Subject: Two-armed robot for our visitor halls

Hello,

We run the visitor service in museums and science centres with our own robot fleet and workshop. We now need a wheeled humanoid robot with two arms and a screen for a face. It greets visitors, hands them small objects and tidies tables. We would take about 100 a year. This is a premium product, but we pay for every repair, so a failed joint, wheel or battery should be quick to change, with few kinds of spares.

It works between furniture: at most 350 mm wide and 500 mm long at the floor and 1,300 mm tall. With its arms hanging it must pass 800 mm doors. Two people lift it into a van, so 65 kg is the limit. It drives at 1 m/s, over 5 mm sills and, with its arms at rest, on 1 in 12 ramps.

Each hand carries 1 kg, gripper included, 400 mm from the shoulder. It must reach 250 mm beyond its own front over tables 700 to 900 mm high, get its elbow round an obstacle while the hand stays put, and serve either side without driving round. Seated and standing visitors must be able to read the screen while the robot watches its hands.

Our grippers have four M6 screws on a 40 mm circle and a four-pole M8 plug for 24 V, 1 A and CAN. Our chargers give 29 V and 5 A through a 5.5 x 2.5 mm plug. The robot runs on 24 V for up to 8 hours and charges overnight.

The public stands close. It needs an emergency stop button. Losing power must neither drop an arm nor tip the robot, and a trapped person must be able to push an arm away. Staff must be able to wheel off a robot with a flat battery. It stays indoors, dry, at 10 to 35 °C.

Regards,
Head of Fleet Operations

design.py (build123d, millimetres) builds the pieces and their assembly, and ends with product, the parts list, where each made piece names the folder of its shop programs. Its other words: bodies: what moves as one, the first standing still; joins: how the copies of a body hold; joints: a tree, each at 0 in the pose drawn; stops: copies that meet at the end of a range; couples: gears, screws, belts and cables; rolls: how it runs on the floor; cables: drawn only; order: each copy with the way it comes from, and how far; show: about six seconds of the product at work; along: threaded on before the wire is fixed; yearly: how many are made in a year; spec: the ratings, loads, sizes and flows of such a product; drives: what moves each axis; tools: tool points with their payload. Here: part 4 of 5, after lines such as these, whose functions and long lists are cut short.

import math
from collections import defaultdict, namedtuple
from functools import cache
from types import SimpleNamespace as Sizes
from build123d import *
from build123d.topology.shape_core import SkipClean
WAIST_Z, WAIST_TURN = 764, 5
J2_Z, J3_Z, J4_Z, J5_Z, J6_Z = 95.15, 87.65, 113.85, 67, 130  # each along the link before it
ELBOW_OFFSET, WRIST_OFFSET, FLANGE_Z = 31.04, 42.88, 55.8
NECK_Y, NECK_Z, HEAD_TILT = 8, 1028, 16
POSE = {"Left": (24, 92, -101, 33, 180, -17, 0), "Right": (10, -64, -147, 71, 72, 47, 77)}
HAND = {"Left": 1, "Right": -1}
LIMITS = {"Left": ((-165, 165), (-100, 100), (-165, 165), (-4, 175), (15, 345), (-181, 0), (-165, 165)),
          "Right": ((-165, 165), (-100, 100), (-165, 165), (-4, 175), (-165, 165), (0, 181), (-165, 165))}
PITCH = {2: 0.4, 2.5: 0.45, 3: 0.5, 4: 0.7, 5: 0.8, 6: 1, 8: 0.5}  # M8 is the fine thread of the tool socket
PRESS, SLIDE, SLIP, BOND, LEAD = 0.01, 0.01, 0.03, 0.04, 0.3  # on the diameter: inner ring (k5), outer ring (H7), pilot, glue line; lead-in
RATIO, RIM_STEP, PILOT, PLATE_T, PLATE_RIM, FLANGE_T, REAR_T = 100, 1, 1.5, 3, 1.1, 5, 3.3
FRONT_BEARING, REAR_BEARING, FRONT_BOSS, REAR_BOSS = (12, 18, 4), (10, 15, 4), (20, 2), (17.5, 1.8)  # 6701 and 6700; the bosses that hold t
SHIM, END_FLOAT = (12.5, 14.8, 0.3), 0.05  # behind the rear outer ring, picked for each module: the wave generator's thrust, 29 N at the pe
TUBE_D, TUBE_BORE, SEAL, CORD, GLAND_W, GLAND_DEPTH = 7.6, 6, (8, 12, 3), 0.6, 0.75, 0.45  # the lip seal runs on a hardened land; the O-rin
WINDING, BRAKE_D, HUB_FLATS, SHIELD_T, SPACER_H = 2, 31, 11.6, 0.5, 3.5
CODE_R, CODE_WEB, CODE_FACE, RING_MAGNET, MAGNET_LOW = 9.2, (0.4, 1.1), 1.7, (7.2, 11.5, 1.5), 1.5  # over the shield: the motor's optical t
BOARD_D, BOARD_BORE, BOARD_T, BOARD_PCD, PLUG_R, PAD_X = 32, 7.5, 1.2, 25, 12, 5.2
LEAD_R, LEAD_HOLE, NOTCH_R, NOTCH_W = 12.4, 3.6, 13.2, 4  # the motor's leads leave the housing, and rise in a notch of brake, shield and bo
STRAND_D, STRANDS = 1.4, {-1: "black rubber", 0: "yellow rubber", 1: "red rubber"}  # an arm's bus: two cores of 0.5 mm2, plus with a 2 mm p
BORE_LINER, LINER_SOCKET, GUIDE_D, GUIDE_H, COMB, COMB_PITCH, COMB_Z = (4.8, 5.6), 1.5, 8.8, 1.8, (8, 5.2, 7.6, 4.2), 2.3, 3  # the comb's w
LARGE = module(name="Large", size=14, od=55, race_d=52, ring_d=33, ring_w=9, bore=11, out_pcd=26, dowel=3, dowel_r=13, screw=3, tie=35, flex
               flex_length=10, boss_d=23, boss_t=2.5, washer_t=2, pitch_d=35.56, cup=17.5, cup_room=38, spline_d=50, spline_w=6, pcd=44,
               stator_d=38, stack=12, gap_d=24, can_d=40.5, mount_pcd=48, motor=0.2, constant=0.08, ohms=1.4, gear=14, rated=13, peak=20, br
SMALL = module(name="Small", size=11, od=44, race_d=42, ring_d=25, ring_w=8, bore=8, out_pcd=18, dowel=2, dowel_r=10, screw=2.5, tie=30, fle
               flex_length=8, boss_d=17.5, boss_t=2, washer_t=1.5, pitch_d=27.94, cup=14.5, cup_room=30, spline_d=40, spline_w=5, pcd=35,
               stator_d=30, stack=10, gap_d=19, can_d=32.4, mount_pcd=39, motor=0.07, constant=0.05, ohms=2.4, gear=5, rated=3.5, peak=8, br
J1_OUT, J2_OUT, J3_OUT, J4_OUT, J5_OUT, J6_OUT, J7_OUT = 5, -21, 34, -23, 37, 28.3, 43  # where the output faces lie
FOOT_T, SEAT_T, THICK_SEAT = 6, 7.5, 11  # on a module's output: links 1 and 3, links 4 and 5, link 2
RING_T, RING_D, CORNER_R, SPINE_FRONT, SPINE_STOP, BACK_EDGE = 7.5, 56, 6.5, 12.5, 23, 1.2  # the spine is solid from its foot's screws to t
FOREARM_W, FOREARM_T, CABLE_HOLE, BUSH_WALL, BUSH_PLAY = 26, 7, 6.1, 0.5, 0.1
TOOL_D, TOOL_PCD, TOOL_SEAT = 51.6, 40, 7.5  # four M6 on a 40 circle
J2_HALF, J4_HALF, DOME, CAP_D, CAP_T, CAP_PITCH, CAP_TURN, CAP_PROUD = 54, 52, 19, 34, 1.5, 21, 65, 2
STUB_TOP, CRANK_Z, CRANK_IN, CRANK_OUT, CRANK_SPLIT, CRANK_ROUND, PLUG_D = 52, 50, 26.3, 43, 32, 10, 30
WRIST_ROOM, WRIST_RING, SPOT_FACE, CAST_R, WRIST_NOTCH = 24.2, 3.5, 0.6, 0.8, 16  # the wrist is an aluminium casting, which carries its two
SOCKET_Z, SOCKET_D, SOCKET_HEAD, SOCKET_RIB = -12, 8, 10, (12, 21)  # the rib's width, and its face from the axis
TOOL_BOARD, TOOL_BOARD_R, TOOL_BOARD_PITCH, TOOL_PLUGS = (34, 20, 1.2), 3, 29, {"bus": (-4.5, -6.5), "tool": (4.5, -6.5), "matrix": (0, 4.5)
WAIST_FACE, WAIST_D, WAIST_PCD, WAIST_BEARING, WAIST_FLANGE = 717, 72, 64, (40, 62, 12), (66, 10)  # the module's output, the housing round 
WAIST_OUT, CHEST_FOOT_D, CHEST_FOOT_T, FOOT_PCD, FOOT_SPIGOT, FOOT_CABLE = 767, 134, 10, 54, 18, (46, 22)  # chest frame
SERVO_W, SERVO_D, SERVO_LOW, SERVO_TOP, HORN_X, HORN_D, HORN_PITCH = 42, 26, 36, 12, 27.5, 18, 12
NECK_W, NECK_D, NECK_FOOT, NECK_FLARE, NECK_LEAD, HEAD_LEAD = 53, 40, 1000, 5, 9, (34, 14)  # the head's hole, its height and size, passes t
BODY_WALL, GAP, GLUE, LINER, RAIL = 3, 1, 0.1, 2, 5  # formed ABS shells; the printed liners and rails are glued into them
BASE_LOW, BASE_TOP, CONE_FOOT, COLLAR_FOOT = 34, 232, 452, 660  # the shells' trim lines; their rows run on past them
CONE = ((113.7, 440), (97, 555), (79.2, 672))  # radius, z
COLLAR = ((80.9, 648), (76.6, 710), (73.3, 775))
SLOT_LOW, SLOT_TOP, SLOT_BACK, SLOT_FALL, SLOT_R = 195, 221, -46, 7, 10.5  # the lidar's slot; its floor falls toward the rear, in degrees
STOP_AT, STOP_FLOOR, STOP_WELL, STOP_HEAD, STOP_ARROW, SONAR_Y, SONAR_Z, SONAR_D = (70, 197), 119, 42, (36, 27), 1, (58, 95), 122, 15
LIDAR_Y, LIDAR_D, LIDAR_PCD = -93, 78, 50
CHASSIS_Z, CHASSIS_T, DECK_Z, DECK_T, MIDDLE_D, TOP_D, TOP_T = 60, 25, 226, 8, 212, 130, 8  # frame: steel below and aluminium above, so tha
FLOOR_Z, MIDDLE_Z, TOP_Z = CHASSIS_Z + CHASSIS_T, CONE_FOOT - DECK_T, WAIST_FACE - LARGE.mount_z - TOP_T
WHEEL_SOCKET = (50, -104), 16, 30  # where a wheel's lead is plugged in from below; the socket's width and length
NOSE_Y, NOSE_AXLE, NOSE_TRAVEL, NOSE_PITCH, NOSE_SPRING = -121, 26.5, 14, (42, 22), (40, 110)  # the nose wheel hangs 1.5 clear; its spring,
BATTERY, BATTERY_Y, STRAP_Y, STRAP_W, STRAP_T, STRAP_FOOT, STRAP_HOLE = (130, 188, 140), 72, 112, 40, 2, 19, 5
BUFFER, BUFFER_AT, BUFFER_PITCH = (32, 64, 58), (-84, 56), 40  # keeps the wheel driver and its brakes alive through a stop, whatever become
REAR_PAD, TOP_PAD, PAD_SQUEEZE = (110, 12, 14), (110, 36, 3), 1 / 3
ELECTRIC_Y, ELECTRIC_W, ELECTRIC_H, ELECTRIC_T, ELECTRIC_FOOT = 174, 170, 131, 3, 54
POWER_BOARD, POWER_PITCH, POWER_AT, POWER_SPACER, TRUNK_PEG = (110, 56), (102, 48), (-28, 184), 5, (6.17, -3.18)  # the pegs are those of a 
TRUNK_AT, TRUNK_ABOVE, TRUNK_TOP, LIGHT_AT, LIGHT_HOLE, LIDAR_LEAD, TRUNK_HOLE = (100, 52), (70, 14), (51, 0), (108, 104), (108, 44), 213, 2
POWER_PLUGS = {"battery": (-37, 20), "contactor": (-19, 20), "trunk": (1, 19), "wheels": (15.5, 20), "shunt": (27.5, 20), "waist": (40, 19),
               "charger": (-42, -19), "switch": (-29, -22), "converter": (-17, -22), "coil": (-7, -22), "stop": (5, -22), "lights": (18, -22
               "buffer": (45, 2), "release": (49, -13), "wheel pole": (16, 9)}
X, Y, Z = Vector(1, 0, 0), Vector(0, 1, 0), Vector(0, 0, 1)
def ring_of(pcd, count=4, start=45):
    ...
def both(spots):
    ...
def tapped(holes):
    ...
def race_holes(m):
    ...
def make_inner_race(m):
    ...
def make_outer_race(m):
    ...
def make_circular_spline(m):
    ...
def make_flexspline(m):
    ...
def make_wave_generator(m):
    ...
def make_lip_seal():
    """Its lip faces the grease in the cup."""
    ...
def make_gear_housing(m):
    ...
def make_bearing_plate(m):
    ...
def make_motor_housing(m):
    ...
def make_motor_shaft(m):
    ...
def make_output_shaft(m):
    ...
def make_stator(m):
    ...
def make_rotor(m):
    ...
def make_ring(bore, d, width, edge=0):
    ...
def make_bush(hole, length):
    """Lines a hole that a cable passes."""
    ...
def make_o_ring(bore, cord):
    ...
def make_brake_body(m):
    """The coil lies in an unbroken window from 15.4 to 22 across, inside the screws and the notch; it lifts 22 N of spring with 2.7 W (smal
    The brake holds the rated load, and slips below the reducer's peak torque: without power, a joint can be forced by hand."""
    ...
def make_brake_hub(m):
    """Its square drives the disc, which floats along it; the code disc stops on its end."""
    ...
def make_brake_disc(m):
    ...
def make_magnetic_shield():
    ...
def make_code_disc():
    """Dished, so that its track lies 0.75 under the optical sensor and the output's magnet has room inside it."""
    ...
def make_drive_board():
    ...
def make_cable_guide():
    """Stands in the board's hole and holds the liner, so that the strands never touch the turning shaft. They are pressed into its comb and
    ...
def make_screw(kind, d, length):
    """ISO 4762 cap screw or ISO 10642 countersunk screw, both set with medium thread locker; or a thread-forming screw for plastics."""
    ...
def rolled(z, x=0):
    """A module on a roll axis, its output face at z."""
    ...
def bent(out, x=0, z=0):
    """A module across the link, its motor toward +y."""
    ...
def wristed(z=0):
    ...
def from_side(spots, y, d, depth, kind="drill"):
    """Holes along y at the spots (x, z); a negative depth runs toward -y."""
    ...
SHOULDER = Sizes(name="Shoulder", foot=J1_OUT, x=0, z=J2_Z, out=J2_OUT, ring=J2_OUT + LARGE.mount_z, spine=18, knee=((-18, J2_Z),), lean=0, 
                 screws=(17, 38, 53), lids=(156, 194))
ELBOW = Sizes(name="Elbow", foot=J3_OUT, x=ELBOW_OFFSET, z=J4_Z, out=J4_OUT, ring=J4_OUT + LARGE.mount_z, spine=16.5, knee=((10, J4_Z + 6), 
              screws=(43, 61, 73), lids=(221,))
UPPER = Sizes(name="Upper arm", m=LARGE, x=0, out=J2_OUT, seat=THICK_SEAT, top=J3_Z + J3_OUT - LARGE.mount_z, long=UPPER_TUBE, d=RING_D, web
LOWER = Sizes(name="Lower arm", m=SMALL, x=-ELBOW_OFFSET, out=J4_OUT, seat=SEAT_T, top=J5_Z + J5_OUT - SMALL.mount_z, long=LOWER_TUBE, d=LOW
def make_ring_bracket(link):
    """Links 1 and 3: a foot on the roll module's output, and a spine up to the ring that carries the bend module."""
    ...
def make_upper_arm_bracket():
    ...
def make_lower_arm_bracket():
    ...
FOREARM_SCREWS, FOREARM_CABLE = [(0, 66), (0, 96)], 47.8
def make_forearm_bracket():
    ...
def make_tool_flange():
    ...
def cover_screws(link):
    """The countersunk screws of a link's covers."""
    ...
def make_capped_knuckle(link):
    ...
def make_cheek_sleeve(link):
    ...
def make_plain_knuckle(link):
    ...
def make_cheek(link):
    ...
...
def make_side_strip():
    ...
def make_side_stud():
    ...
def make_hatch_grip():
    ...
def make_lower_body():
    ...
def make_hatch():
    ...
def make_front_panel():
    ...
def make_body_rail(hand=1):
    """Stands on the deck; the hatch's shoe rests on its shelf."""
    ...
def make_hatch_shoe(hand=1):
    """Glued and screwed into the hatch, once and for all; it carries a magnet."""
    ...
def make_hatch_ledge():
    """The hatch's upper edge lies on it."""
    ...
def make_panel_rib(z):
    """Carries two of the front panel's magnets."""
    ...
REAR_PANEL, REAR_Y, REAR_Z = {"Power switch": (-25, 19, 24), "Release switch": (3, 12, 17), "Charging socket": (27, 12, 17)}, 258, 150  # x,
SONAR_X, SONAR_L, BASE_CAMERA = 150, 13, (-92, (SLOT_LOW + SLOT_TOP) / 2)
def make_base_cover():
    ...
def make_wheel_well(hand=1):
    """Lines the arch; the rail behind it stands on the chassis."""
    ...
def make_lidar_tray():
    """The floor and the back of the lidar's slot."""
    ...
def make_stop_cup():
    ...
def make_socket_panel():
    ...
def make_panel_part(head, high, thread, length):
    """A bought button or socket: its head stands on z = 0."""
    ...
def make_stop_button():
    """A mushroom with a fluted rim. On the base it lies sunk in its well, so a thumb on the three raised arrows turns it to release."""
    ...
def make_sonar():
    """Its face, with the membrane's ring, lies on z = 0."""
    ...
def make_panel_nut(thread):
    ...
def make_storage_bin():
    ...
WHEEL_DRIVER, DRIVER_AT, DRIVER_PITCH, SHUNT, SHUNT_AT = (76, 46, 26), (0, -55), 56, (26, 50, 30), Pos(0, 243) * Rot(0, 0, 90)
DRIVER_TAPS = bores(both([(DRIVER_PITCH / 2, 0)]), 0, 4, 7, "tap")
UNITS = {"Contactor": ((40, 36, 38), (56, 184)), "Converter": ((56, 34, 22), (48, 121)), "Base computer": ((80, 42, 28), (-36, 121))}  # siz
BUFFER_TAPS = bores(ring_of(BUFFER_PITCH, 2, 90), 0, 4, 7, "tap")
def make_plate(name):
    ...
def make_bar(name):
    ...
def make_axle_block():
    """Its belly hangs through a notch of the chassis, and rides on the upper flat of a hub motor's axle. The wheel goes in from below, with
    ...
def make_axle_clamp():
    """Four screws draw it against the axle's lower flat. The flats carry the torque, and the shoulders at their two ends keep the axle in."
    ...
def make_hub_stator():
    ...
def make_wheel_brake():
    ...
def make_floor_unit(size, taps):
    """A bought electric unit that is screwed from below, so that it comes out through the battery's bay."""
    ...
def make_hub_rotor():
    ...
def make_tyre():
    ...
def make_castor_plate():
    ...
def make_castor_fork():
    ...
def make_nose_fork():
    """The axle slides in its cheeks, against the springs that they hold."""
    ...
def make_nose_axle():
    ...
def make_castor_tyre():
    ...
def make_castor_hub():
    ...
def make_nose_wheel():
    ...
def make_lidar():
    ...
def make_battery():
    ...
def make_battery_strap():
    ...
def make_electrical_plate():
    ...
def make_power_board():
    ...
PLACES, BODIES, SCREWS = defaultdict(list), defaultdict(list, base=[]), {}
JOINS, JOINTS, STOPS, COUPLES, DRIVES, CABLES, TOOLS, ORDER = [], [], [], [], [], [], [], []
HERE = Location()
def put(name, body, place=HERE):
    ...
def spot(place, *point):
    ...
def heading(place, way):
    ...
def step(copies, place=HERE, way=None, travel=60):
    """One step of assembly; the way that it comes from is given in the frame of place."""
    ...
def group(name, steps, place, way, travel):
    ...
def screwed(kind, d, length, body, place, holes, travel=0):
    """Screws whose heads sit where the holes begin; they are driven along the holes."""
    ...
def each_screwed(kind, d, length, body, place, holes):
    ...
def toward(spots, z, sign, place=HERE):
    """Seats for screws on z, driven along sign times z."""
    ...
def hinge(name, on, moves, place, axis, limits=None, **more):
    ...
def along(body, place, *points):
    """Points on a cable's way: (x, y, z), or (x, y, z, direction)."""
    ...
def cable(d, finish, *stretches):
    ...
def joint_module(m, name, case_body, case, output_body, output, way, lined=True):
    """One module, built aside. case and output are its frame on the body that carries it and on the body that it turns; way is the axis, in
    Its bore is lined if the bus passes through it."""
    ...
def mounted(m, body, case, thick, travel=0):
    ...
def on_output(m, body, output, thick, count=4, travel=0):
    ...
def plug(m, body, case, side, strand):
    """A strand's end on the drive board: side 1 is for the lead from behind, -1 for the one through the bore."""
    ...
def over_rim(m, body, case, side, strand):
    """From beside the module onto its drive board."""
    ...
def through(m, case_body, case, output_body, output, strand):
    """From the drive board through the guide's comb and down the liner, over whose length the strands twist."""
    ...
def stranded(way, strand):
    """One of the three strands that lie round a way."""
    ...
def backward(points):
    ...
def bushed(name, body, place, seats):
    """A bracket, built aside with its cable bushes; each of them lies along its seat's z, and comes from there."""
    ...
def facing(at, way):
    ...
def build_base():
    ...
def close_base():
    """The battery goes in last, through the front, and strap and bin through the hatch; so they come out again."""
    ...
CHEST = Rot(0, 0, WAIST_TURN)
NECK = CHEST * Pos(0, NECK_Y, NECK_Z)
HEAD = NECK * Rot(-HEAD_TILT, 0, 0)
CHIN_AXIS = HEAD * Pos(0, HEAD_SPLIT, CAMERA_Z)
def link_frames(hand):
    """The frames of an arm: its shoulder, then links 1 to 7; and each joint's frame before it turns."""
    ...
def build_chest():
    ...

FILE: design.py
# ---------------------------------------------------------------- arms
def build_arm(hand):
    side, (frames, seats) = HAND[hand], link_frames(hand)
    body, joint = ["chest"] + [f"{hand.lower()} link {k}" for k in range(1, 8)], [None] + [f"{hand.lower()} J{k}" for k in range(1, 8)]
    size = [None, LARGE, LARGE, LARGE, LARGE, SMALL, SMALL, SMALL]
    seated = [None, rolled(J1_OUT), bent(J2_OUT), rolled(J3_OUT), bent(J4_OUT), rolled(J5_OUT), wristed(), rolled(J7_OUT)]
    case, output = ([None] + [place[k] * seated[k] for k in range(1, 8)] for place in (seats, frames))
    case[6], output[6] = output[6], case[6]  # J6 rides in the wrist, and its output is fast to the forearm
    for k, angle in enumerate((90, -90, 90, 90, -90 * side, 90 * side), 2):  # each board faces its lead
        case[k] *= Rot(0, 0, angle)
    ends = [None] + [(body[k - 1], case[k], body[k], output[k]) if k != 6 else (body[6], case[6], body[5], output[6]) for k in range(1, 8)]
    unit = lambda k: joint_module(size[k], joint[k], *ends[k], -Z if k % 2 else Z, lined=k < 7)
    for k in range(1, 8):
        hinge(joint[k], body[k - 1], body[k], seats[k] * Pos(0, 0, seated[k].position.Z), Z if k % 2 else Y, [limit - POSE[hand][k - 1] for limit in LIMITS[hand][k - 1]])

    for k, ring, pipe, spine_bush, seat_bush in ((1, SHOULDER, UPPER, "Shoulder bush", "Spine bush"), (3, ELBOW, LOWER, "Spine bush", "Seat bush")):
        here, on = frames[k], body[k]
        sleeve, screws = put(f"{ring.name} sleeve", on, here), cover_screws(ring)
        bracket = bushed(f"{ring.name} bracket", on, here, [("Foot bush", Pos(0, 0, ring.foot - PILOT)), (spine_bush, facing((0, SPINE_FRONT, ring.cable), Y))])
        cap = here * Pos(ring.x, ring.half + CAP_PROUD, ring.z) * Rot(-90, 0, 0) * Rot(0, 0, -CAP_TURN)
        ORDER.extend([step(sleeve, here, Z, 60), bracket, {"put": [f"@{on} bracket"], "path": [heading(here, Z * (ring.split - ring.foot - 1.3)), heading(here, Vector(1.2, 0, PILOT + 1.5)), heading(here, Y * 60)]}, on_output(LARGE, on, output[k], FOOT_T, travel=130),
                      screwed("Cover", 2, 12, on, here, screws[:2]),
                      *group(joint[k + 1], unit(k + 1), here, -Y, 70), mounted(LARGE, on, case[k + 1], RING_T, 50),
                      step(put(f"{ring.name} knuckle", on, here), here, Y, 60), screwed("Cover", 2, 12, on, here, screws[2:])])

        here, on = frames[k + 1], body[k + 1]
        inside = [*bushed(f"{pipe.name} bracket", on, here, [(seat_bush, facing((0, pipe.out + PILOT, 0), -Y))])["steps"], *group(joint[k + 2], unit(k + 2), here, Z, 50), mounted(pipe.m, on, case[k + 2], pipe.long), step(put(f"{pipe.name} cheek", on, here), here, Y, 40)]
        ORDER.extend([*group(f"{hand} {pipe.name}".lower(), inside, here, -Y, 80), on_output(LARGE, on, output[k + 1], pipe.seat), step(put(f"{pipe.name} knuckle", on, here), here, -Y, 60),
                      step(put(f"{pipe.name} sleeve", on, here), here, Z, 80), *each_screwed("Cover", 2, 8, on, here, cover_screws(pipe)),
                      step(put("Joint cap", body[k], cap), cap, Z, 10), screwed("Sunk tapping", 2, 5, body[k], cap, toward(both([(CAP_PITCH / 2, 0)]), 0, -1))])  # once the lead through the bend is plugged in

    here, on = frames[5], body[5]
    shell, cap, lid = put("Forearm shell", on, here), here * Pos(0, CRANK_OUT, J6_Z) * Rot(-90, 0, 0), put("Forearm plug", on, here * Pos(0, 0, STUB_TOP))
    JOINS.append([lid, shell, "glue"])  # held by removable tape, and prised out to reach the screws of J5
    bracket = bushed("Forearm bracket", on, here, [("Seat bush", Pos(0, 0, J5_OUT - PILOT)), ("Forearm bush", facing((0, J6_OUT, FOREARM_CABLE), Y)), ("Wrist bush", facing((0, J6_OUT - PILOT, J6_Z), Y))])
    ORDER.extend([step(shell, here, Z, 50), bracket, {"put": [f"@{on} bracket"], "path": [heading(here, Z * 4.2), heading(here, Y * 60)]}, on_output(SMALL, on, output[5], SEAT_T),
                  screwed("Cover", 2, 8, on, here, from_side(FOREARM_SCREWS, CRANK_IN, 0, 1)), step(lid, here, Z, 10)])
    wrist, behind = frames[6], end_cap_places(side)
    caps, matrix = [put(name, body[6], wrist * place) for name, place in zip(("Wrist cap", "Display cap"), behind)], put("LED matrix", body[6], wrist * behind[1])
    JOINS.append([matrix, caps[1], "glue"])
    socket, board = wrist * socket_place(side), wrist * behind[1] * Rot(180, 0, 0) * Rot(0, 0, 90 - 90 * side)
    steps = [step(put(f"{hand} wrist housing", body[6], wrist))]
    for k in (6, 7):
        steps += [*group(joint[k], unit(k), case[k], -Z, 80), mounted(SMALL, body[6], case[k], WRIST_RING)]
    display = [step(caps[1]), step(matrix, board, Z, 25), step(put("Tool board", body[6], board), board, Z, 20), screwed("Tapping", 2, 6, body[6], board, toward(TOOL_BOARD_SCREWS, TOOL_BOARD[2], -1))]
    cap_screws = [each_screwed("Sunk tapping", 2, 6, body[6], wrist, end_cap_screws(place, 0, 1)) for place in behind]
    steps += [step(put("Tool socket", body[6], socket), socket, Z, 15), *group(f"{hand.lower()} display", display, wrist * behind[1], Z, 20), *cap_screws[1]]
    flange = put("Tool flange", body[7], output[7])
    ORDER.extend([*group(f"{hand.lower()} wrist", steps, here, -Y, 30), on_output(SMALL, on, output[6], FOREARM_T),
                  step(caps[0], wrist * behind[0], Z, 20), *cap_screws[0],  # once the lead from the forearm is plugged in
                  step(put("Forearm cover", on, here), here, Y, 20), step(put("Joint cap", on, cap), cap, Z, 10),
                  screwed("Cover", 2, 12, on, cap, toward(both([(CAP_PITCH / 2, 0)]), 0, -1)), step(flange, output[7], -Z, 20), on_output(SMALL, body[7], output[7], TOOL_SEAT, 2)])
    TOOLS.append({"on": flange, "at": spot(frames[7], 0, 0, FLANGE_Z), "payload_kg": 1})

    ways = {k: along(body[k], frames[k] if k else CHEST, *((x * (side if k in (0, 6) else 1), *rest) for x, *rest in points)) for k, points in BUS_WAYS.items()}
    top = TOOL_BOARD[2] + 1
    for strand, finish in STRANDS.items():
        into, out_of = lambda k: (over_rim if k in (2, 4, 7) else plug)(size[k], *ends[k][:2], 1, strand), lambda k: through(size[k], *ends[k], strand)
        cable(STRAND_D, finish, stranded(ways[0], strand), into(1))
        for k in range(1, 5):
            cable(STRAND_D, finish, out_of(k), stranded(ways[k], strand), into(k + 1))
        cable(STRAND_D, finish, out_of(5), stranded(ways[5], strand), backward(out_of(6)))
        cable(STRAND_D, finish, backward(over_rim(SMALL, *ends[6][:2], 1, strand)), stranded(ways[6], strand), into(7))
        cable(1, finish, plug(SMALL, *ends[7][:2], -1, strand), along(body[6], board, (TOOL_PLUGS["bus"][0] + 1.2 * strand, TOOL_PLUGS["bus"][1] + 2, top + 0.5)))
    x, y = TOOL_PLUGS["tool"]
    cable(1, "black rubber", along(body[6], socket, (0, 0, -6.5), (0, -3.5, -8)), along(body[6], board, (0, -17.5, 6), (x, y - 2, top, Y)))  # the tool socket's four leads
    x, y = TOOL_PLUGS["matrix"]
    cable(0.8, "black rubber", along(body[6], board, (x, y + 3.5, top, Y), (x, 13, top, Y), (x, 15.8, -0.6, -Z), (x, 13, -3.4, -Y), (x, 12, -3.4, -Y)))  # the matrix's flat lead


# ---------------------------------------------------------------- wiring
BUS_WAYS = {0: ((27, 44, 791, Z), (34, 30, 850), (33, 0, 925), (31, -12, 950), (34, -25, 961)),
            1: ((0, 0, 11, Z), (0, 0, 20, Z), (0, 8, 28, Y), (0, 24, 28, Y), (-1.5, 29.5, 30), (-8.5, 30.5, 40.5), (-8.5, 29, 55), (-10.5, 30, 68.5), (-16.5, 33, 79), (-21, 36.5, 89.5)),
            2: ((0, -32, 0, -Y), (4, -41, 1.5), (13.5, -40, 10.5), (20.5, -28, 15.5), (19.5, -19, 24), (20, -9.5, 37.5), (17, -3.5, 46)),
            3: ((0, 0, 38, Z), (0, 0, 44, Z), (0, 8, 52, Y), (0, 22.5, 52, Y), (-3.5, 28, 56), (-6.5, 27, 60.5), (-7.5, 27, 75), (-1, 27, 90), (6, 29, 101), (10.5, 36, 110)),
            4: ((0, -31, 0, -Y), (-7, -39, -4.5), (-22.5, -35, -10), (-26, -24, -9), (-29.5, -16, -5.5), (-35.5, -11, -2), (-44, -7.5, 9), (-45.5, -2, 30)),
            5: ((0, 0, 42, Z), (0, 6, 47.8, Y), (0, 33, 47.8, Y), (1, 38.5, 52), (5, 38.3, 66, Z), (5, 38.3, 104, Z), (1, 38.3, 118), (0, 38.3, 124, Z), (0, 32.8, 130, -Y)),
            6: ((20, -19, -0.5), (22.5, -11, -2), (24, -4.5, -6))}
LOOP_R, LOOP_LOW, LOOP_TOP, LOOP_TURN, LOOP_BEND = (45.5, 51.9, 57.1), 700, 744, 123, 21  # the trunk's three cables lie round the waist housing in a U, which rolls half as far as the chest turns


def terminal(name):
    """A plug of the power board."""
    x, z = POWER_PLUGS[name]
    return POWER_AT[0] - x, ELECTRIC_Y + ELECTRIC_T + POWER_SPACER + 6, POWER_AT[1] + z


def up_the_body(dx, dy):
    """Through the bushes of deck and middle plate, beside their centres."""
    return [(TRUNK_AT[0] + dx, TRUNK_AT[1] + dy, DECK_Z + 4, Z), (97 + dx, 24 + dy, 340), (TRUNK_ABOVE[0] + dx, TRUNK_ABOVE[1] + dy, MIDDLE_Z + 4, Z)]


def waist_loop(r):
    def at(angle, z, sense=0):
        (x, y), = ring_of(2 * r, 1, angle)
        return x, y, z, Vector(-y, x) * sense if sense else Z

    bend, top, rise = math.degrees(LOOP_BEND / r), math.degrees(math.atan2(*FOOT_CABLE[::-1])), (LOOP_TOP - LOOP_LOW) / 2
    return (along("base", HERE, *up_the_body(r - TRUNK_TOP[0], 0), at(0, TOP_Z), at(0, LOOP_LOW - LOOP_BEND), *(at(angle, LOOP_LOW, 1) for angle in (bend, (bend + LOOP_TURN) / 2, LOOP_TURN)),
                  at(LOOP_TURN + math.degrees(rise / r), LOOP_LOW + rise))
            + along("chest", CHEST, at(LOOP_TURN - WAIST_TURN, LOOP_TOP, -1), at(top + bend, LOOP_TOP, -1), at(top, LOOP_TOP + LOOP_BEND), at(top, FOOT_TOP + 2)))


def wire_base():
    lead = lambda d, finish, *points: cable(d, finish, along("base", HERE, *points))
    driver_top, rear = FLOOR_Z + WHEEL_DRIVER[2], lambda name, length: (REAR_PANEL[name][0], REAR_Y - length, REAR_Z, Y)
    lead(6, "red rubber", terminal("battery"), (12, 210, 200), (34, 220, 208), (44, 198, 226), (36, 176, 225), (30, BATTERY_Y + BATTERY[1] / 2, 222))
    lead(6, "red rubber", terminal("contactor"), (-2, 212, 196), (18, 216, 190), (36, 206, 190))
    lead(4, "red rubber", terminal("wheel pole"), (-38, 208, 188), (-10, 224, 184), (20, 224, 183), (36, 211, 183))
    lead(5, "red rubber", terminal("wheels"), (-49, 209, 206), (-72, 213, 219), (-87, 176, 223), (-92, 142, 208), (-91, 103, 185), (-79, 30, 170), (-78, -9, 165), (-74, -36, 155), (-59, -55, 142), (-30, -60, 122), (-18, -58, driver_top))
    lead(3.5, "red rubber", terminal("shunt"), (-52, 212, 196), (-42, 230, 160), (-18, 240, 128), (-14, 242, FLOOR_Z + SHUNT[2]))
    lead(2.5, "black rubber", terminal("coil"), (-12, 202, 166), (14, 204, 174), (36, 200, 176))
    lead(3, "red rubber", terminal("converter"), (-6, 202, 156), (8, 200, 140), (20, 192, 130))
    lead(3, "red rubber", terminal("charger"), (18, 214, 158), rear("Charging socket", 20))
    lead(3, "black rubber", terminal("switch"), (-10, 207, 158), rear("Power switch", 30))
    lead(2.5, "black rubber", terminal("release"), (-72, 212, 176), (-40, 216, 172), (-4, 218, 160), rear("Release switch", 22))
    lead(3.5, "red rubber", terminal("buffer"), (-80, 198, 185), (-87.5, 186, 180, -Y), (-87.5, 172, 176, -Y), (-86, 130, 160), (BUFFER_AT[0], 92, 156), (BUFFER_AT[0], BUFFER_AT[1] + 16, FLOOR_Z + BUFFER[2], -Z))  # four cores: switched rail, hold rail, cells, minus
    lead(3.5, "black rubber", terminal("stop"), (-44, 207, 171), (-98, 209, 177), (-112, 194, 180), (-117, 172, 186), (-111, 146, 194), (-100, 113, 199), (-92, STOP_AT[0] + 10, STOP_AT[1], -Y))
    lead(3, "black rubber", terminal("link"), (-64, 202, 158), (-66, 198, 142))  # CAN, the stop's signal, the contactor's and the upper stop button's four cores, to the base computer
    lead(3, "black rubber", terminal("wheel logic"), (-74, 202, 170), (-112, 198, 166), (-116, 173, 166), (-107, 140, 166), (-92, 90, 166), (-78, 30, 161), (-77, -10, 156), (-72, -40, 143), (-56, -51, 132), (-16, -50, 120), (-6, -48, driver_top))
    lead(3, "black rubber", (20, 190, 112, -X), (4, 190, 112, -X))  # 12 V to the base computer
    lead(3, "black rubber", (0, 198, 142, Z), (25, 198, 160), (60, 201, 156), (110, 199, 162), (116, 174, 167), (106, 140, 172), (92, 90, 174), (78, 30, 176), (77, -9, 175), (74, -40, 173), (56, -48, 172), (29, -34, 181), (6, -25, 203), (0, -39, LIDAR_LEAD, -Y),
         (0, LIDAR_Y + LIDAR_D / 2 - 1, LIDAR_LEAD, -Y))
    lead(2.5, "black rubber", (-50, 202, 142), (-74, 205, 151), (-109, 198, 156), (-117, 174, 159), (-104, 130, 173), (-90, 88, 178), (-78, 44, 186), (-85, 0, 204), (BASE_CAMERA[0], SLOT_BACK + 12, BASE_CAMERA[1], -Y))
    for side in (1, -1):
        around = [(-86, 212, 134), (-112, 202, 132), (-116, 170, 130)] if side < 0 else [(20, 214, 134), (100, 204, 134), (116, 190, 132), (118, 160, 130)]
        lead(2.5, "black rubber", (-66 if side < 0 else -6, 205, 132), *around, (side * 120, 110, SONAR_Z), (side * (SONAR_X - SONAR_L), SONAR_Y[1], SONAR_Z))
        lead(2.5, "black rubber", (side * (SONAR_X - SONAR_L), SONAR_Y[1], SONAR_Z - 3), (side * 128, sum(SONAR_Y) / 2, SONAR_Z - 3), (side * (SONAR_X - SONAR_L), SONAR_Y[0], SONAR_Z - 3))
        lead(2.5, "black rubber", terminal("lights"), (side * 14 - 46, 208, 154), *((x, y + 3, z - 6) for x, y, z in around), (side * 108, 70, 112), *((side * LIGHT_HOLE[0], LIGHT_HOLE[1], z, -Z) for z in (FLOOR_Z + 2, CHASSIS_Z + 2)),
             (side * LIGHT_HOLE[0], LIGHT_HOLE[1] + 9, CHASSIS_Z - 7, Y), (side * LIGHT_AT[0], LIGHT_AT[1] - 38, CHASSIS_Z - 2))
    lead(4.5, "black rubber", terminal("waist"), (-60, 214, 206), (-20, 232, 216), (46, 218, 226), (70, 178, 228), (96, 140, 218), (98, 92, 206), *up_the_body(-2, 6), (40, 0, 560), (4, -PLUG_R, 630), (0, -PLUG_R, WAIST_FACE - LARGE.board_z - BOARD_T))
    trunk = lambda d, r, below, above: cable(d, "black rubber", along("base", HERE, *below), waist_loop(r), along("chest", CHEST, *above))
    trunk(7, LOOP_R[0], (terminal("trunk"), (-20, 218, 202), (14, 236, 202), (58, 226, 212), (78, 178, 221), (93, 142, 208), (94, 84, 198)), ((30, 24, 806), (0, 32, 812), (-18, 36, 791)))  # the drive rail
    trunk(5.5, LOOP_R[1], ((-20, 205, 124), (2, 217, 130), (50, 225, 141), (110, 201, 147), (119, 172, 153), (111, 129, 175), (102, 82, 192)), ((44, 17, 810), (37, -4, 834), (33, -16, 842)))  # Ethernet, the stop's signal and the upper stop button's four cores
    trunk(4.5, LOOP_R[2], ((76, 194, 124), (110, 198, 136), (118, 171, 147), (114, 135, 162), (108, 84, 186)), ((48, 17, 802), (38, -5, 818), (33, -16, 822)))  # the logic rail


def wire_chest():
    lead = lambda d, place, body, *points: cable(d, "black rubber", along(body, place, *points))
    unit_top = FOOT_TOP + CONTROLLER[2]
    lead(3.5, CHEST, "chest", (13, 46, unit_top, Z), (0, 46, unit_top + 13), (-13, 46, unit_top, -Z))  # the drive rail, from controller to controller
    lead(3, CHEST, "chest", (-14, 24, unit_top, Z), (-12, 6, unit_top + 12), (-10, -12, unit_top, -Z))  # and on to the servos' converter
    for side in (1, -1):
        lead(2.5, CHEST, "chest", (side * 26, 24, unit_top, Z), (side * 26, 8, 808), (side * 24, -16, 814, -Y))  # CAN and the stop's signal
    lead(2.5, CHEST, "chest", (20, 9, 868, X), (32, 2, 872), (33, -16, 880, -Y))  # the fan
    cable(3, "black rubber", along("chest", CHEST * chest_stop(), (0, 0, -36, -Z)), along("chest", CHEST, (3, 6, 896), (8, -16, 897, -Y)))  # the upper stop button
    lead(2.5, CHEST, "chest", (-15, -16, 784), (-28, -8, 796), (-33, 2, 830), (-32, 6, 925), (-29, 12, 964), (-18, 12, NECK_Z - SERVO_LOW, Z))  # the servos' 12 V
    lead(2, CHEST, "chest", (-26, -16, 897, Y), (-26, 0, 915), (-28, 6, 964), (-18, 6, NECK_Z - SERVO_LOW, Z))  # and their bus
    behind = NECK_Y + SERVO_D / 2 + 2.5
    cable(3, "black rubber", along("chest", CHEST, (26, -16, 897, Y), (24, 8, 915), (NECK_LEAD, 26, 958), (NECK_LEAD, behind, 992, Z), (NECK_LEAD, behind, 1027, Z), (7, 20.5, 1038), (3, 11, 1044), (2, 9, 1045)),
          along("head", HEAD, (2, HEAD_BACK, HEAD_LEAD[0]), (1.5, -25.5, 36.5), (0, -33, GLASS_Z - 20, Z)))  # the screen
    lead(2.5, HEAD, "head", (-35, -33, 70, -X), (SPEAKER_AT[0] + 18, -27, 70, -X))
    lead(2.5, HEAD, "head", (0, -33, GLASS_Z + 25, Z), (0, -25.4, MICROPHONE_Z - 6, Z))
    cable(2.5, "black rubber", along("chest", NECK, (-1.8, 0, SERVO_TOP, Z), (-1.8, 0, 21, Z)),
          along("head", HEAD, (-1.8, HEAD_BACK, HEAD_LEAD[0] - 2), (3, -30, 29), (20, -30, 22), (50, -31, 14), (55, -33, CAMERA_Z + CAMERA_SERVO[5], -Z)))  # the servos' bus
    cable(2.5, "black rubber", along("head", HEAD, (-30, -33, GLASS_Z - 20, -Z), (-54, -31, 10), (-57, -33, -9)), along("camera", CHIN_AXIS, (-48, 0, 0, X), (-CAMERA[0] / 2, 0, 0, X)))


build_base()
build_chest()
for arm in HAND:
    build_arm(arm)
close_base()
wire_base()
wire_chest()


def copies(name, piece):
    return [place * piece for place in PLACES[name]]

# ================================================================ product
AL6061, AL7075, AL5052, A356 = "aluminium 6061-T6", "aluminium 7075-T6", "aluminium 5052-H32", "aluminium A356"
STEEL, SHAFT_STEEL, PA12, ABS = "mild steel S235", "alloy steel 42CrMo4", "PA12", "ABS"
WHITE, GREY = "#f3f3f3 paint", "#a9aba8 paint"
HUB_MOTOR = "hub servo motor with 150 x 45 tyre, encoder and 8 N m spring-applied brake, 24 V 150 W, 6 N m"
NECK_SERVO, CAMERA_SERVO_NAME, STOP_BUTTON = "bus servo with two horns, 12 V, 3 N m", "micro bus servo 12 V, 0.2 N m", "emergency stop button 22 mm, twist release, 2 NC"
CASTOR, NOSE_CASTOR = "swivel castor, top plate 48 x 48, 50 x 18 polyurethane, 40 kg", f"sprung fixed castor, 50 x 18 polyurethane, {NOSE_TRAVEL} travel from {NOSE_SPRING[0]} to {NOSE_SPRING[1]} N, rubber end stop, 40 kg"
main_bearing = lambda m: f"sealed, bolted crossed roller bearing {m.bore} x {m.race_d} x {m.ring_w}"
reducer = lambda m: f"strain wave reducer, cup component set {m.size}, {m.cup + m.spline_w:g} to the spline's back, {RATIO} to 1, {m.gear} N m average, {m.peak} N m peak"
joint_brake = lambda m: f"spring-applied brake {m.brake} N m, 24 V, 3 W to release and 0.8 W to hold, {BRAKE_D} x {m.brake_t}"
frameless = lambda m: f"frameless torque motor {m.stator_d} x {m.stack} with thermistor, 24 V, {m.motor} N m, {m.constant} N m/A, {m.ohms} ohm"
panel_thread = lambda d, male: [{"male": male, "d": d, "pitch": 1, "from": [0, 0, 0], "to": [0, 0, -12 if male else -3]}]


def made(folder, material, finish):
    return {"folder": folder, "material": material, "finish": finish}


def bought(name, finish, grams, threads=(), **more):
    return {"bought": name, "finish": finish, "grams": grams, **({"threads": threads} if threads else {}), **more}


def screw_entry(kind, d, length):
    if "apping" not in kind:
        return {"bought": f"{'ISO4762' if kind == 'Cap' else 'ISO10642'} M{d}x{length}", **({"finish": WHITE} if kind == "Cover" else {})}
    thread = {"male": True, "d": d, "pitch": -0.4 * d, "from": [0, 0, -0.62 * d * (kind != "Tapping")], "to": [0, 0, -length]}
    return bought(f"thread-forming {'pan head' if kind == 'Tapping' else 'countersunk'} screw for plastics {d} x {length}", "zinc steel", round(0.006 * d * d * (length + 2 * d), 2), [thread], material="steel")


if __name__ == "__main__":
    assembly = Compound(children=[
        *copies("Large gear housing", make_gear_housing(LARGE)),  # Large gear housing
        *copies("Large bearing plate", make_bearing_plate(LARGE)),  # Large bearing plate
        *copies("Large motor housing", make_motor_housing(LARGE)),  # Large motor housing
        *copies("Large motor shaft", make_motor_shaft(LARGE)),  # Large motor shaft
        *copies("Large output shaft", make_output_shaft(LARGE)),  # Large output shaft
        *copies("Large inner race", make_inner_race(LARGE)),  # Large inner race
        *copies("Large outer race", make_outer_race(LARGE)),  # Large outer race
        *copies("Large circular spline", make_circular_spline(LARGE)),  # Large circular spline
        *copies("Large flexspline", make_flexspline(LARGE)),  # Large flexspline
        *copies("Large wave generator", make_wave_generator(LARGE)),  # Large wave generator
        *copies("Large stator", make_stator(LARGE)),  # Large stator
        *copies("Large rotor", make_rotor(LARGE)),  # Large rotor
        *copies("Large O ring", make_o_ring(LARGE.gland_d - 2 * CORD, CORD)),  # Large O ring
        *copies("Large dowel", make_disc(LARGE.dowel, 8)),  # Large dowel
        *copies("Small gear housing", make_gear_housing(SMALL)),  # Small gear housing
        *copies("Small bearing plate", make_bearing_plate(SMALL)),  # Small bearing plate
        *copies("Small motor housing", make_motor_housing(SMALL)),  # Small motor housing
        *copies("Small motor shaft", make_motor_shaft(SMALL)),  # Small motor shaft
        *copies("Small output shaft", make_output_shaft(SMALL)),  # Small output shaft
        *copies("Small inner race", make_inner_race(SMALL)),  # Small inner race
        *copies("Small outer race", make_outer_race(SMALL)),  # Small outer race
        *copies("Small circular spline", make_circular_spline(SMALL)),  # Small circular spline
        *copies("Small flexspline", make_flexspline(SMALL)),  # Small flexspline
        *copies("Small wave generator", make_wave_generator(SMALL)),  # Small wave generator
        *copies("Small stator", make_stator(SMALL)),  # Small stator
        *copies("Small rotor", make_rotor(SMALL)),  # Small rotor
        *copies("Small O ring", make_o_ring(SMALL.gland_d - 2 * CORD, CORD)),  # Small O ring
        *copies("Small dowel", make_disc(SMALL.dowel, 8)),  # Small dowel
        *copies("Front bearing inner ring", make_ring(FRONT_BEARING[0], FRONT_BEARING[0] + 2, FRONT_BEARING[2])),  # Front bearing inner ring
        *copies("Front bearing outer ring", make_ring(FRONT_BEARING[0] + 2.1, *FRONT_BEARING[1:])),  # Front bearing outer ring
        *copies("Rear bearing inner ring", make_ring(REAR_BEARING[0], REAR_BEARING[0] + 2, REAR_BEARING[2])),  # Rear bearing inner ring
        *copies("Rear bearing outer ring", make_ring(REAR_BEARING[0] + 2.1, *REAR_BEARING[1:])),  # Rear bearing outer ring
        *copies("Bearing shim", make_ring(*SHIM)),  # Bearing shim
        *copies("Lip seal", make_lip_seal()),  # Lip seal
        *copies("Large brake body", make_brake_body(LARGE)),  # Large brake body
        *copies("Large brake hub", make_brake_hub(LARGE)),  # Large brake hub
        *copies("Large brake disc", make_brake_disc(LARGE)),  # Large brake disc
        *copies("Small brake body", make_brake_body(SMALL)),  # Small brake body
        *copies("Small brake hub", make_brake_hub(SMALL)),  # Small brake hub
        *copies("Small brake disc", make_brake_disc(SMALL)),  # Small brake disc
        *copies("Magnetic shield", make_magnetic_shield()),  # Magnetic shield
        *copies("Code disc", make_code_disc()),  # Code disc
        *copies("Output magnet", make_ring(*RING_MAGNET)),  # Output magnet
        *copies("Board spacer", make_ring(2.2, 3.5, SPACER_H)),  # Board spacer
        *copies("Drive board", make_drive_board()),  # Drive board
        *copies("Cable guide", make_cable_guide()),  # Cable guide
        *copies("Large bore liner", make_ring(*BORE_LINER, LARGE.liner)),  # Large bore liner
        *copies("Small bore liner", make_ring(*BORE_LINER, SMALL.liner)),  # Small bore liner
        *copies("Shoulder bracket", make_ring_bracket(SHOULDER)),  # Shoulder bracket
        *copies("Shoulder sleeve", make_cheek_sleeve(SHOULDER)),  # Shoulder sleeve
        *copies("Shoulder knuckle", make_capped_knuckle(SHOULDER)),  # Shoulder knuckle
        *copies("Elbow bracket", make_ring_bracket(ELBOW)),  # Elbow bracket
        *copies("Elbow sleeve", make_cheek_sleeve(ELBOW)),  # Elbow sleeve
        *copies("Elbow knuckle", make_capped_knuckle(ELBOW)),  # Elbow knuckle
        *copies("Upper arm bracket", make_upper_arm_bracket()),  # Upper arm bracket
        *copies("Upper arm knuckle", make_plain_knuckle(UPPER)),  # Upper arm knuckle
        *copies("Upper arm cheek", make_cheek(UPPER)),  # Upper arm cheek
        *copies("Upper arm sleeve", make_sleeve(UPPER)),  # Upper arm sleeve
        *copies("Lower arm bracket", make_lower_arm_bracket()),  # Lower arm bracket
        *copies("Lower arm knuckle", make_plain_knuckle(LOWER)),  # Lower arm knuckle
        *copies("Lower arm cheek", make_cheek(LOWER)),  # Lower arm cheek
        *copies("Lower arm sleeve", make_sleeve(LOWER)),  # Lower arm sleeve
        *copies("Forearm bracket", make_forearm_bracket()),  # Forearm bracket
        *copies("Chest foot", make_chest_foot()),  # Chest foot
        *copies("Waist housing", make_waist_housing()),  # Waist housing
        *copies("Waist shaft", make_waist_shaft()),  # Waist shaft
        *copies("Waist bearing inner ring", make_ring(WAIST_BEARING[0], WAIST_BEARING[0] + 7, WAIST_BEARING[2], LEAD)),  # Waist bearing inner ring
        *copies("Waist bearing outer ring", make_ring(WAIST_BEARING[0] + 7.1, *WAIST_BEARING[1:], LEAD)),  # Waist bearing outer ring
        *copies("Chest beam", make_chest_beam()),  # Chest beam
        *copies("Chest wing", make_chest_wing()),  # Chest wing
        *copies("Shoulder spacer", make_shoulder_spacer()),  # Shoulder spacer
        *copies("Neck post", make_neck_post()),  # Neck post
        *copies("Axle block", make_axle_block()),  # Axle block
        *copies("Axle clamp", make_axle_clamp()),  # Axle clamp
        *copies("Tool flange", make_tool_flange()),  # Tool flange
        *copies("Joint cap", make_joint_cap()),  # Joint cap
        *copies("Forearm shell", make_forearm_shell()),  # Forearm shell
        *copies("Forearm cover", make_forearm_cover()),  # Forearm cover
        *copies("Forearm plug", make_forearm_plug()),  # Forearm plug
        *copies("Chest front", make_chest_front()),  # Chest front
        *copies("Chest back", make_chest_back()),  # Chest back
        *copies("Neck cover", make_neck_cover()),  # Neck cover
        *copies("Head back", make_head_back()),  # Head back
        *copies("Lower body", make_lower_body()),  # Lower body
        *copies("Hatch", make_hatch()),  # Hatch
        *copies("Front panel", make_front_panel()),  # Front panel
        *copies("Base cover", make_base_cover()),  # Base cover
        *copies("Storage bin", make_storage_bin()),  # Storage bin
        *copies("Cone", make_round_shell(CONE, CONE_FOOT, COLLAR_FOOT - GAP)),  # Cone
        *copies("Collar", make_round_shell(COLLAR, COLLAR_FOOT, WAIST_Z - 1)),  # Collar
        *copies("Cone lug", make_cone_lug()),  # Cone lug
        *copies("Collar lug", make_collar_lug()),  # Collar lug
        *copies("Socket panel", make_socket_panel()),  # Socket panel
        *copies("Hatch ledge", make_hatch_ledge()),  # Hatch ledge
        *copies("Lidar tray", make_lidar_tray()),  # Lidar tray
        *copies("Stop cup", make_stop_cup()),  # Stop cup
        *copies("Left wheel well", make_wheel_well(1)),  # Left wheel well
        *copies("Left body rail", make_body_rail(1)),  # Left body rail
        *copies("Right wheel well", make_wheel_well(-1)),  # Right wheel well
        *copies("Right body rail", make_body_rail(-1)),  # Right body rail
        *copies("Left hatch shoe", make_hatch_shoe(1)),  # Left hatch shoe
        *copies("Right hatch shoe", make_hatch_shoe(-1)),  # Right hatch shoe
        *copies("Lower panel rib", make_panel_rib(PANEL_RIBS["Lower panel rib"])),  # Lower panel rib
        *copies("Upper panel rib", make_panel_rib(PANEL_RIBS["Upper panel rib"])),  # Upper panel rib
        *copies("Left wrist housing", make_wrist_housing(1)),  # Left wrist housing
        *copies("Right wrist housing", make_wrist_housing(-1)),  # Right wrist housing
        *copies("Wrist cap", make_end_cap()),  # Wrist cap
        *copies("Display cap", make_end_cap(window=True)),  # Display cap
        *copies("Head bezel", make_head_bezel()),  # Head bezel
        *copies("Camera case", make_camera_case()),  # Camera case
        *copies("Side strip", make_side_strip()),  # Side strip
        *copies("Side stud", make_side_stud()),  # Side stud
        *copies("Hatch grip", make_hatch_grip()),  # Hatch grip
        *copies("Chest tray", make_chest_tray()),  # Chest tray
        *copies("Battery strap", make_battery_strap()),  # Battery strap
        *copies("Electrical plate", make_electrical_plate()),  # Electrical plate
        *copies("Power board", make_power_board()),  # Power board
        *copies("Chassis plate", make_plate("Chassis plate")),  # Chassis plate
        *copies("Deck plate", make_plate("Deck plate")),  # Deck plate
        *copies("Deck lid", make_plate("Deck lid")),  # Deck lid
        *copies("Middle plate", make_plate("Middle plate")),  # Middle plate
        *copies("Top plate", make_plate("Top plate")),  # Top plate
        *copies("Column", make_bar("Column")),  # Column
        *copies("Base post", make_bar("Base post")),  # Base post
        *copies("Upright", make_bar("Upright")),  # Upright
        *copies("LED matrix", make_led_matrix()),  # LED matrix
        *copies("Tool board", make_tool_board()),  # Tool board
        *copies("Tool socket", make_tool_socket()),  # Tool socket
        *copies("Servo converter", make_unit(CONTROLLER)),  # Servo converter
        *copies("Computer", make_computer()),  # Computer
        *copies("Fan", make_fan()),  # Fan
        *copies("Arm controller", make_unit(CONTROLLER)),  # Arm controller
        *copies("Neck servo case", make_neck_servo_case()),  # Neck servo case
        *copies("Neck servo horn", make_neck_servo_horn()),  # Neck servo horn
        *copies("Screen", make_screen()),  # Screen
        *copies("Depth camera", make_depth_camera()),  # Depth camera
        *copies("Camera servo case", make_camera_servo_case()),  # Camera servo case
        *copies("Camera servo spline", make_camera_servo_spline()),  # Camera servo spline
        *copies("Loudspeaker", make_disc(36, 5.5)),  # Loudspeaker
        *copies("Microphone array", make_microphone_array()),  # Microphone array
        *copies("Hub motor stator", make_hub_stator()),  # Hub motor stator
        *copies("Hub motor rotor", make_hub_rotor()),  # Hub motor rotor
        *copies("Wheel brake", make_wheel_brake()),  # Wheel brake
        *copies("Tyre", make_tyre()),  # Tyre
        *copies("Castor plate", make_castor_plate()),  # Castor plate
        *copies("Castor fork", make_castor_fork()),  # Castor fork
        *copies("Castor hub", make_castor_hub()),  # Castor hub
        *copies("Castor wheel", make_castor_tyre()),  # Castor wheel
        *copies("Nose fork", make_nose_fork()),  # Nose fork
        *copies("Nose axle", make_nose_axle()),  # Nose axle
        *copies("Nose wheel", make_nose_wheel()),  # Nose wheel
        *copies("Floor light", make_slab(8, 76, 3)),  # Floor light
        *copies("Wheel socket", make_panel_part(20, 3, *WHEEL_SOCKET[1:])),  # Wheel socket
        *copies("Wheel driver", make_floor_unit(WHEEL_DRIVER, DRIVER_TAPS)),  # Wheel driver
        *copies("Buffer", make_floor_unit(BUFFER, BUFFER_TAPS)),  # Buffer
        *copies("Shunt regulator", make_unit(SHUNT)),  # Shunt regulator
        *copies("Contactor", make_unit(UNITS["Contactor"][0])),  # Contactor
        *copies("Converter", make_unit(UNITS["Converter"][0])),  # Converter
        *copies("Base computer", make_unit(UNITS["Base computer"][0])),  # Base computer
        *copies("Power board spacer", make_ring(3.2, 6, POWER_SPACER)),  # Power board spacer
        *copies("Foot bush", make_bush(CABLE_HOLE, FOOT_T + PILOT)),  # Foot bush
        *copies("Seat bush", make_bush(CABLE_HOLE, SEAT_T + PILOT)),  # Seat bush
        *copies("Wrist bush", make_bush(CABLE_HOLE, FOREARM_T + PILOT)),  # Wrist bush
        *copies("Trunk bush", make_bush(TRUNK_HOLE, DECK_T)),  # Trunk bush
        *copies("Chest bush", make_bush(TRUNK_HOLE, CHEST_FOOT_T)),  # Chest bush
        *copies("Chassis bush", make_bush(CABLE_HOLE, CHASSIS_T)),  # Chassis bush
        *copies("Lead bush", make_bush(LEAD_HOLE, REAR_T)),  # Lead bush
        *copies("Spine bush", make_bush(CABLE_HOLE, THICK_SEAT + PILOT)),  # Spine bush
        *copies("Shoulder bush", make_bush(CABLE_HOLE, SHOULDER.ring + RING_T - SPINE_FRONT)),  # Shoulder bush
        *copies("Forearm bush", make_bush(CABLE_HOLE, FOREARM_T)),  # Forearm bush
        *copies("Battery", make_battery()),  # Battery
        *copies("Battery pad", make_slab(*REAR_PAD)),  # Battery pad
        *copies("Strap pad", make_slab(*TOP_PAD)),  # Strap pad
        *copies("Ultrasonic sensor", make_sonar()),  # Ultrasonic sensor
        *copies("Base camera", make_disc(SONAR_D, 13)),  # Base camera
        *copies("Lidar", make_lidar()),  # Lidar
        *copies("Panel magnet", make_disc(*MAGNET)),  # Panel magnet
        *copies("Stop button", make_stop_button()),  # Stop button
        *copies("Stop button nut", make_panel_nut(22)),  # Stop button nut
        *copies("Power switch", make_panel_part(22, 7, 19, 30)),  # Power switch
        *copies("Power switch nut", make_panel_nut(19)),  # Power switch nut
        *copies("Release switch", make_panel_part(14, 4, 12, 22)),  # Release switch
        *copies("Release switch nut", make_panel_nut(12)),  # Release switch nut
        *copies("Charging socket", make_panel_part(15, 2, 12, 20)),  # Charging socket
        *copies("Charging socket nut", make_panel_nut(12)),  # Charging socket nut
        *copies("Cap screw M2x16", make_screw("Cap", 2, 16)),  # Cap screw M2x16
        *copies("Cap screw M2x18", make_screw("Cap", 2, 18)),  # Cap screw M2x18
        *copies("Cap screw M2.5x8", make_screw("Cap", 2.5, 8)),  # Cap screw M2.5x8
        *copies("Cap screw M2.5x12", make_screw("Cap", 2.5, 12)),  # Cap screw M2.5x12
        *copies("Cap screw M2.5x30", make_screw("Cap", 2.5, 30)),  # Cap screw M2.5x30
        *copies("Cap screw M3x5", make_screw("Cap", 3, 5)),  # Cap screw M3x5
        *copies("Cap screw M3x8", make_screw("Cap", 3, 8)),  # Cap screw M3x8
        *copies("Cap screw M3x10", make_screw("Cap", 3, 10)),  # Cap screw M3x10
        *copies("Cap screw M3x12", make_screw("Cap", 3, 12)),  # Cap screw M3x12
        *copies("Cap screw M3x16", make_screw("Cap", 3, 16)),  # Cap screw M3x16
        *copies("Cap screw M3x25", make_screw("Cap", 3, 25)),  # Cap screw M3x25
        *copies("Cap screw M3x30", make_screw("Cap", 3, 30)),  # Cap screw M3x30
        *copies("Cap screw M3x35", make_screw("Cap", 3, 35)),  # Cap screw M3x35
        *copies("Cap screw M4x6", make_screw("Cap", 4, 6)),  # Cap screw M4x6
        *copies("Cap screw M4x8", make_screw("Cap", 4, 8)),  # Cap screw M4x8
        *copies("Cap screw M4x10", make_screw("Cap", 4, 10)),  # Cap screw M4x10
        *copies("Cap screw M4x30", make_screw("Cap", 4, 30)),  # Cap screw M4x30
        *copies("Cap screw M5x20", make_screw("Cap", 5, 20)),  # Cap screw M5x20
        *copies("Cap screw M6x20", make_screw("Cap", 6, 20)),  # Cap screw M6x20
        *copies("Cap screw M6x35", make_screw("Cap", 6, 35)),  # Cap screw M6x35
        *copies("Cover screw 2x8", make_screw("Cover", 2, 8)),  # Cover screw 2x8
        *copies("Cover screw 2x12", make_screw("Cover", 2, 12)),  # Cover screw 2x12
        *copies("Sunk screw M2x12", make_screw("Sunk", 2, 12)),  # Sunk screw M2x12
        *copies("Sunk screw M3x12", make_screw("Sunk", 3, 12)),  # Sunk screw M3x12
        *copies("Sunk screw M5x20", make_screw("Sunk", 5, 20)),  # Sunk screw M5x20
        *copies("Sunk screw M6x20", make_screw("Sunk", 6, 20)),  # Sunk screw M6x20
        *copies("Sunk tapping screw 2x5", make_screw("Sunk tapping", 2, 5)),  # Sunk tapping screw 2x5
        *copies("Sunk tapping screw 2x6", make_screw("Sunk tapping", 2, 6)),  # Sunk tapping screw 2x6
        *copies("Sunk tapping screw 3x10", make_screw("Sunk tapping", 3, 10)),  # Sunk tapping screw 3x10
        *copies("Tapping screw 2x6", make_screw("Tapping", 2, 6)),  # Tapping screw 2x6
        *copies("Tapping screw 2x8", make_screw("Tapping", 2, 8)),  # Tapping screw 2x8
        *copies("Tapping screw 3x12", make_screw("Tapping", 3, 12)),  # Tapping screw 3x12
        *copies("Tapping screw 4x18", make_screw("Tapping", 4, 18)),  # Tapping screw 4x18
        *copies("Tapping screw 4x35", make_screw("Tapping", 4, 35)),  # Tapping screw 4x35
    ])

product = {
    "name": "Wheeled dual-arm humanoid robot",
    "yearly": 100,
    "pieces": {
        "Large gear housing": made("large_gear_housing", AL6061, "anodised aluminium"),
        "Large bearing plate": made("large_bearing_plate", AL6061, "anodised aluminium"),
        "Large motor housing": made("large_motor_housing", AL6061, "anodised aluminium"),
        "Large motor shaft": made("large_motor_shaft", AL7075, "aluminium"),
        "Large output shaft": made("large_output_shaft", SHAFT_STEEL, "blackened steel"),
        "Large inner race": bought(main_bearing(LARGE), "bright steel", 48, tapped(race_holes(LARGE))),
        "Large outer race": bought(main_bearing(LARGE), "bright steel", 65),
        "Large circular spline": bought(reducer(LARGE), "grey steel", 41),
        "Large flexspline": bought(reducer(LARGE), "bright steel", 14),
        "Large wave generator": bought(reducer(LARGE), "bright steel", 29),
        "Large stator": bought(frameless(LARGE), "copper", 58),
        "Large rotor": bought(frameless(LARGE), "nickel", 24),
        "Large O ring": {"bought": f"ORING {LARGE.gland_d - 2 * CORD:g}x{CORD}", "material": "rubber NBR"},
        "Large dowel": {"bought": f"ISO2338 {LARGE.dowel}x8"},
        "Small gear housing": made("small_gear_housing", AL6061, "anodised aluminium"),
        "Small bearing plate": made("small_bearing_plate", AL6061, "anodised aluminium"),
        "Small motor housing": made("small_motor_housing", AL6061, "anodised aluminium"),
        "Small motor shaft": made("small_motor_shaft", AL7075, "aluminium"),
        "Small output shaft": made("small_output_shaft", SHAFT_STEEL, "blackened steel"),
        "Small inner race": bought(main_bearing(SMALL), "bright steel", 25, tapped(race_holes(SMALL))),
        "Small outer race": bought(main_bearing(SMALL), "bright steel", 40),
        "Small circular spline": bought(reducer(SMALL), "grey steel", 22),
        "Small flexspline": bought(reducer(SMALL), "bright steel", 8),
        "Small wave generator": bought(reducer(SMALL), "bright steel", 15),
        "Small stator": bought(frameless(SMALL), "copper", 33),
        "Small rotor": bought(frameless(SMALL), "nickel", 9),
        "Small O ring": {"bought": f"ORING {SMALL.gland_d - 2 * CORD:g}x{CORD}", "material": "rubber NBR"},
        "Small dowel": {"bought": f"ISO2338 {SMALL.dowel}x8"},
        "Front bearing inner ring": bought("ball bearing 6701-2RS", "bright steel", 1),
        "Front bearing outer ring": bought("ball bearing 6701-2RS", "bright steel", 2),
        "Rear bearing inner ring": bought("ball bearing 6700-2RS", "bright steel", 0.7),
        "Rear bearing outer ring": bought("ball bearing 6700-2RS", "bright steel", 1.2),
        "Bearing shim": bought("shim ring 12.5 x 14.8, from a set of 0.1 to 0.5 in steps of 0.05", "bright steel", 0.12, material="spring steel"),
        "Lip seal": bought("radial shaft seal G 8 x 12 x 3, NBR, without spring", "black rubber", 0.5, material="rubber NBR"),
        "Large brake body": bought(joint_brake(LARGE), "blackened steel", 38),
        "Large brake hub": bought(joint_brake(LARGE), "steel", 2.2),
        "Large brake disc": bought(joint_brake(LARGE), "grey steel", 1.8),
        "Small brake body": bought(joint_brake(SMALL), "blackened steel", 29),
        "Small brake hub": bought(joint_brake(SMALL), "steel", 1.7),
        "Small brake disc": bought(joint_brake(SMALL), "grey steel", 1.8),
        "Magnetic shield": made("magnetic_shield", "steel DC01", "zinc steel"),
        "Code disc": bought("reflective code disc on a plastic hub, 512 lines and index, 20.4 x 9.6", "chrome", 0.7),
        "Output magnet": bought("diametral encoder magnet ring 11.5 x 7.2 x 1.5", "nickel", 0.7),
        "Board spacer": bought("brass spacer 2.2 x 3.5 x 3.5", "brass", 0.17, material="brass"),
        "Drive board": made("drive_board", "FR4", "green"),
        "Cable guide": made("cable_guide", PA12, "white plastic"),
        "Large bore liner": bought("nylon sleeve 4.8 x 5.6 x 66", "white plastic", 0.5, material="PA6"),
        "Small bore liner": bought("nylon sleeve 4.8 x 5.6 x 58", "white plastic", 0.43, material="PA6"),
        "Shoulder bracket": made("shoulder_bracket", AL7075, "anodised aluminium"),
        "Shoulder sleeve": made("shoulder_sleeve", PA12, WHITE),
        "Shoulder knuckle": made("shoulder_knuckle", PA12, WHITE),
        "Elbow bracket": made("elbow_bracket", AL7075, "anodised aluminium"),
        "Elbow sleeve": made("elbow_sleeve", PA12, WHITE),
        "Elbow knuckle": made("elbow_knuckle", PA12, WHITE),
        "Upper arm bracket": made("upper_arm_bracket", AL7075, "anodised aluminium"),
        "Upper arm knuckle": made("upper_arm_knuckle", PA12, WHITE),
        "Upper arm cheek": made("upper_arm_cheek", PA12, WHITE),
        "Upper arm sleeve": made("upper_arm_sleeve", PA12, WHITE),
        "Lower arm bracket": made("lower_arm_bracket", AL7075, "anodised aluminium"),
        "Lower arm knuckle": made("lower_arm_knuckle", PA12, WHITE),
        "Lower arm cheek": made("lower_arm_cheek", PA12, WHITE),
        "Lower arm sleeve": made("lower_arm_sleeve", PA12, WHITE),
        "Forearm bracket": made("forearm_bracket", AL7075, "anodised aluminium"),
        "Chest foot": made("chest_foot", AL6061, "anodised aluminium"),
        "Waist housing": made("waist_housing", AL6061, "anodised aluminium"),
        "Waist shaft": made("waist_shaft", AL7075, "anodised aluminium"),
        "Waist bearing inner ring": bought("ball bearing 6908-2RS", "bright steel", 42),
        "Waist bearing outer ring": bought("ball bearing 6908-2RS", "bright steel", 70),
        "Chest beam": made("chest_beam", AL6061, "anodised aluminium"),
        "Chest wing": made("chest_wing", AL6061, "anodised aluminium"),
        "Shoulder spacer": made("shoulder_spacer", AL6061, "anodised aluminium"),
        "Neck post": made("neck_post", AL6061, "anodised aluminium"),
        "Axle block": made("axle_block", AL6061, "black anodised aluminium"),
        "Axle clamp": made("axle_clamp", AL6061, "black anodised aluminium"),
        "Tool flange": made("tool_flange", AL6061, "polished aluminium"),
        "Joint cap": made("joint_cap", PA12, WHITE),
        "Forearm shell": made("forearm_shell", PA12, WHITE),
        "Forearm cover": made("forearm_cover", PA12, WHITE),
        "Forearm plug": made("forearm_plug", PA12, WHITE),
        "Chest front": made("chest_front", PA12, WHITE),
        "Chest back": made("chest_back", PA12, WHITE),
        "Neck cover": made("neck_cover", PA12, WHITE),
        "Head back": made("head_back", PA12, WHITE),
        "Lower body": made("lower_body", ABS, WHITE),
        "Hatch": made("hatch", ABS, WHITE),
        "Front panel": made("front_panel", ABS, WHITE),
        "Base cover": made("base_cover", ABS, GREY),
        "Storage bin": made("storage_bin", ABS, "white plastic"),
        "Cone": made("cone", ABS, WHITE),
        "Collar": made("collar", ABS, WHITE),
        "Cone lug": made("cone_lug", PA12, "white plastic"),
        "Collar lug": made("collar_lug", PA12, "white plastic"),
        "Socket panel": made("socket_panel", PA12, "white plastic"),
        "Hatch ledge": made("hatch_ledge", PA12, "white plastic"),
        "Lidar tray": made("lidar_tray", PA12, GREY),
        "Stop cup": made("stop_cup", PA12, "black paint"),
        "Left wheel well": made("left_wheel_well", PA12, "black paint"),
        "Left body rail": made("left_body_rail", PA12, "white plastic"),
        "Right wheel well": made("right_wheel_well", PA12, "black paint"),
        "Right body rail": made("right_body_rail", PA12, "white plastic"),
        "Left hatch shoe": made("left_hatch_shoe", PA12, "white plastic"),
        "Right hatch shoe": made("right_hatch_shoe", PA12, "white plastic"),
        "Lower panel rib": made("lower_panel_rib", PA12, "white plastic"),
        "Upper panel rib": made("upper_panel_rib", PA12, "white plastic"),
        "Left wrist housing": made("left_wrist_housing", A356, WHITE),
        "Right wrist housing": made("right_wrist_housing", A356, WHITE),
        "Wrist cap": made("wrist_cap", PA12, WHITE),
        "Display cap": made("display_cap", PA12, WHITE),
        "Head bezel": made("head_bezel", PA12, "black paint"),
        "Camera case": made("camera_case", PA12, "black paint"),
        "Side strip": made("side_strip", PA12, "dark grey paint"),
        "Side stud": made("side_stud", PA12, "dark grey paint"),
        "Hatch grip": made("hatch_grip", PA12, WHITE),
        "Chest tray": made("chest_tray", AL5052, "aluminium"),
        "Battery strap": made("battery_strap", "galvanised steel DX51D", "zinc steel"),
        "Electrical plate": made("electrical_plate", "galvanised steel DX51D", "zinc steel"),
        "Power board": made("power_board", "FR4", "green"),
        "Chassis plate": made("chassis_plate", STEEL, "black paint"),
        "Deck plate": made("deck_plate", STEEL, "black paint"),
        "Deck lid": made("deck_lid", STEEL, "black paint"),
        "Middle plate": made("middle_plate", AL6061, "anodised aluminium"),
        "Top plate": made("top_plate", AL6061, "anodised aluminium"),
        "Column": made("column", AL6061, "anodised aluminium"),
        "Base post": made("base_post", STEEL, "zinc steel"),
        "Upright": made("upright", STEEL, "zinc steel"),
        "LED matrix": bought("5 x 5 LED matrix controller 5 V 1 W", "#7fe8a8 plastic", 9),
        "Tool board": made("tool_board", "FR4", "green"),
        "Tool socket": bought("M8 panel socket, 4 poles, front mounting M8 x 0.5, with leads, 30 V 4 A", "black plastic", 3, [{"male": True, "d": SOCKET_D, "pitch": PITCH[SOCKET_D], "from": [0, 0, 0], "to": [0, 0, -4.4]}]),
        "Servo converter": bought("DC-DC converter 24 V to 12 V, 3 A", "aluminium", 24),
        "Computer": bought("embedded computer, 6 cores, 21 TOPS, with heat sink, 12 V 20 W", "black anodised aluminium", 190, tapped(FAN_TAPS)),
        "Fan": bought("axial fan 40 x 40 x 10, 12 V 1 W", "black plastic", 14),
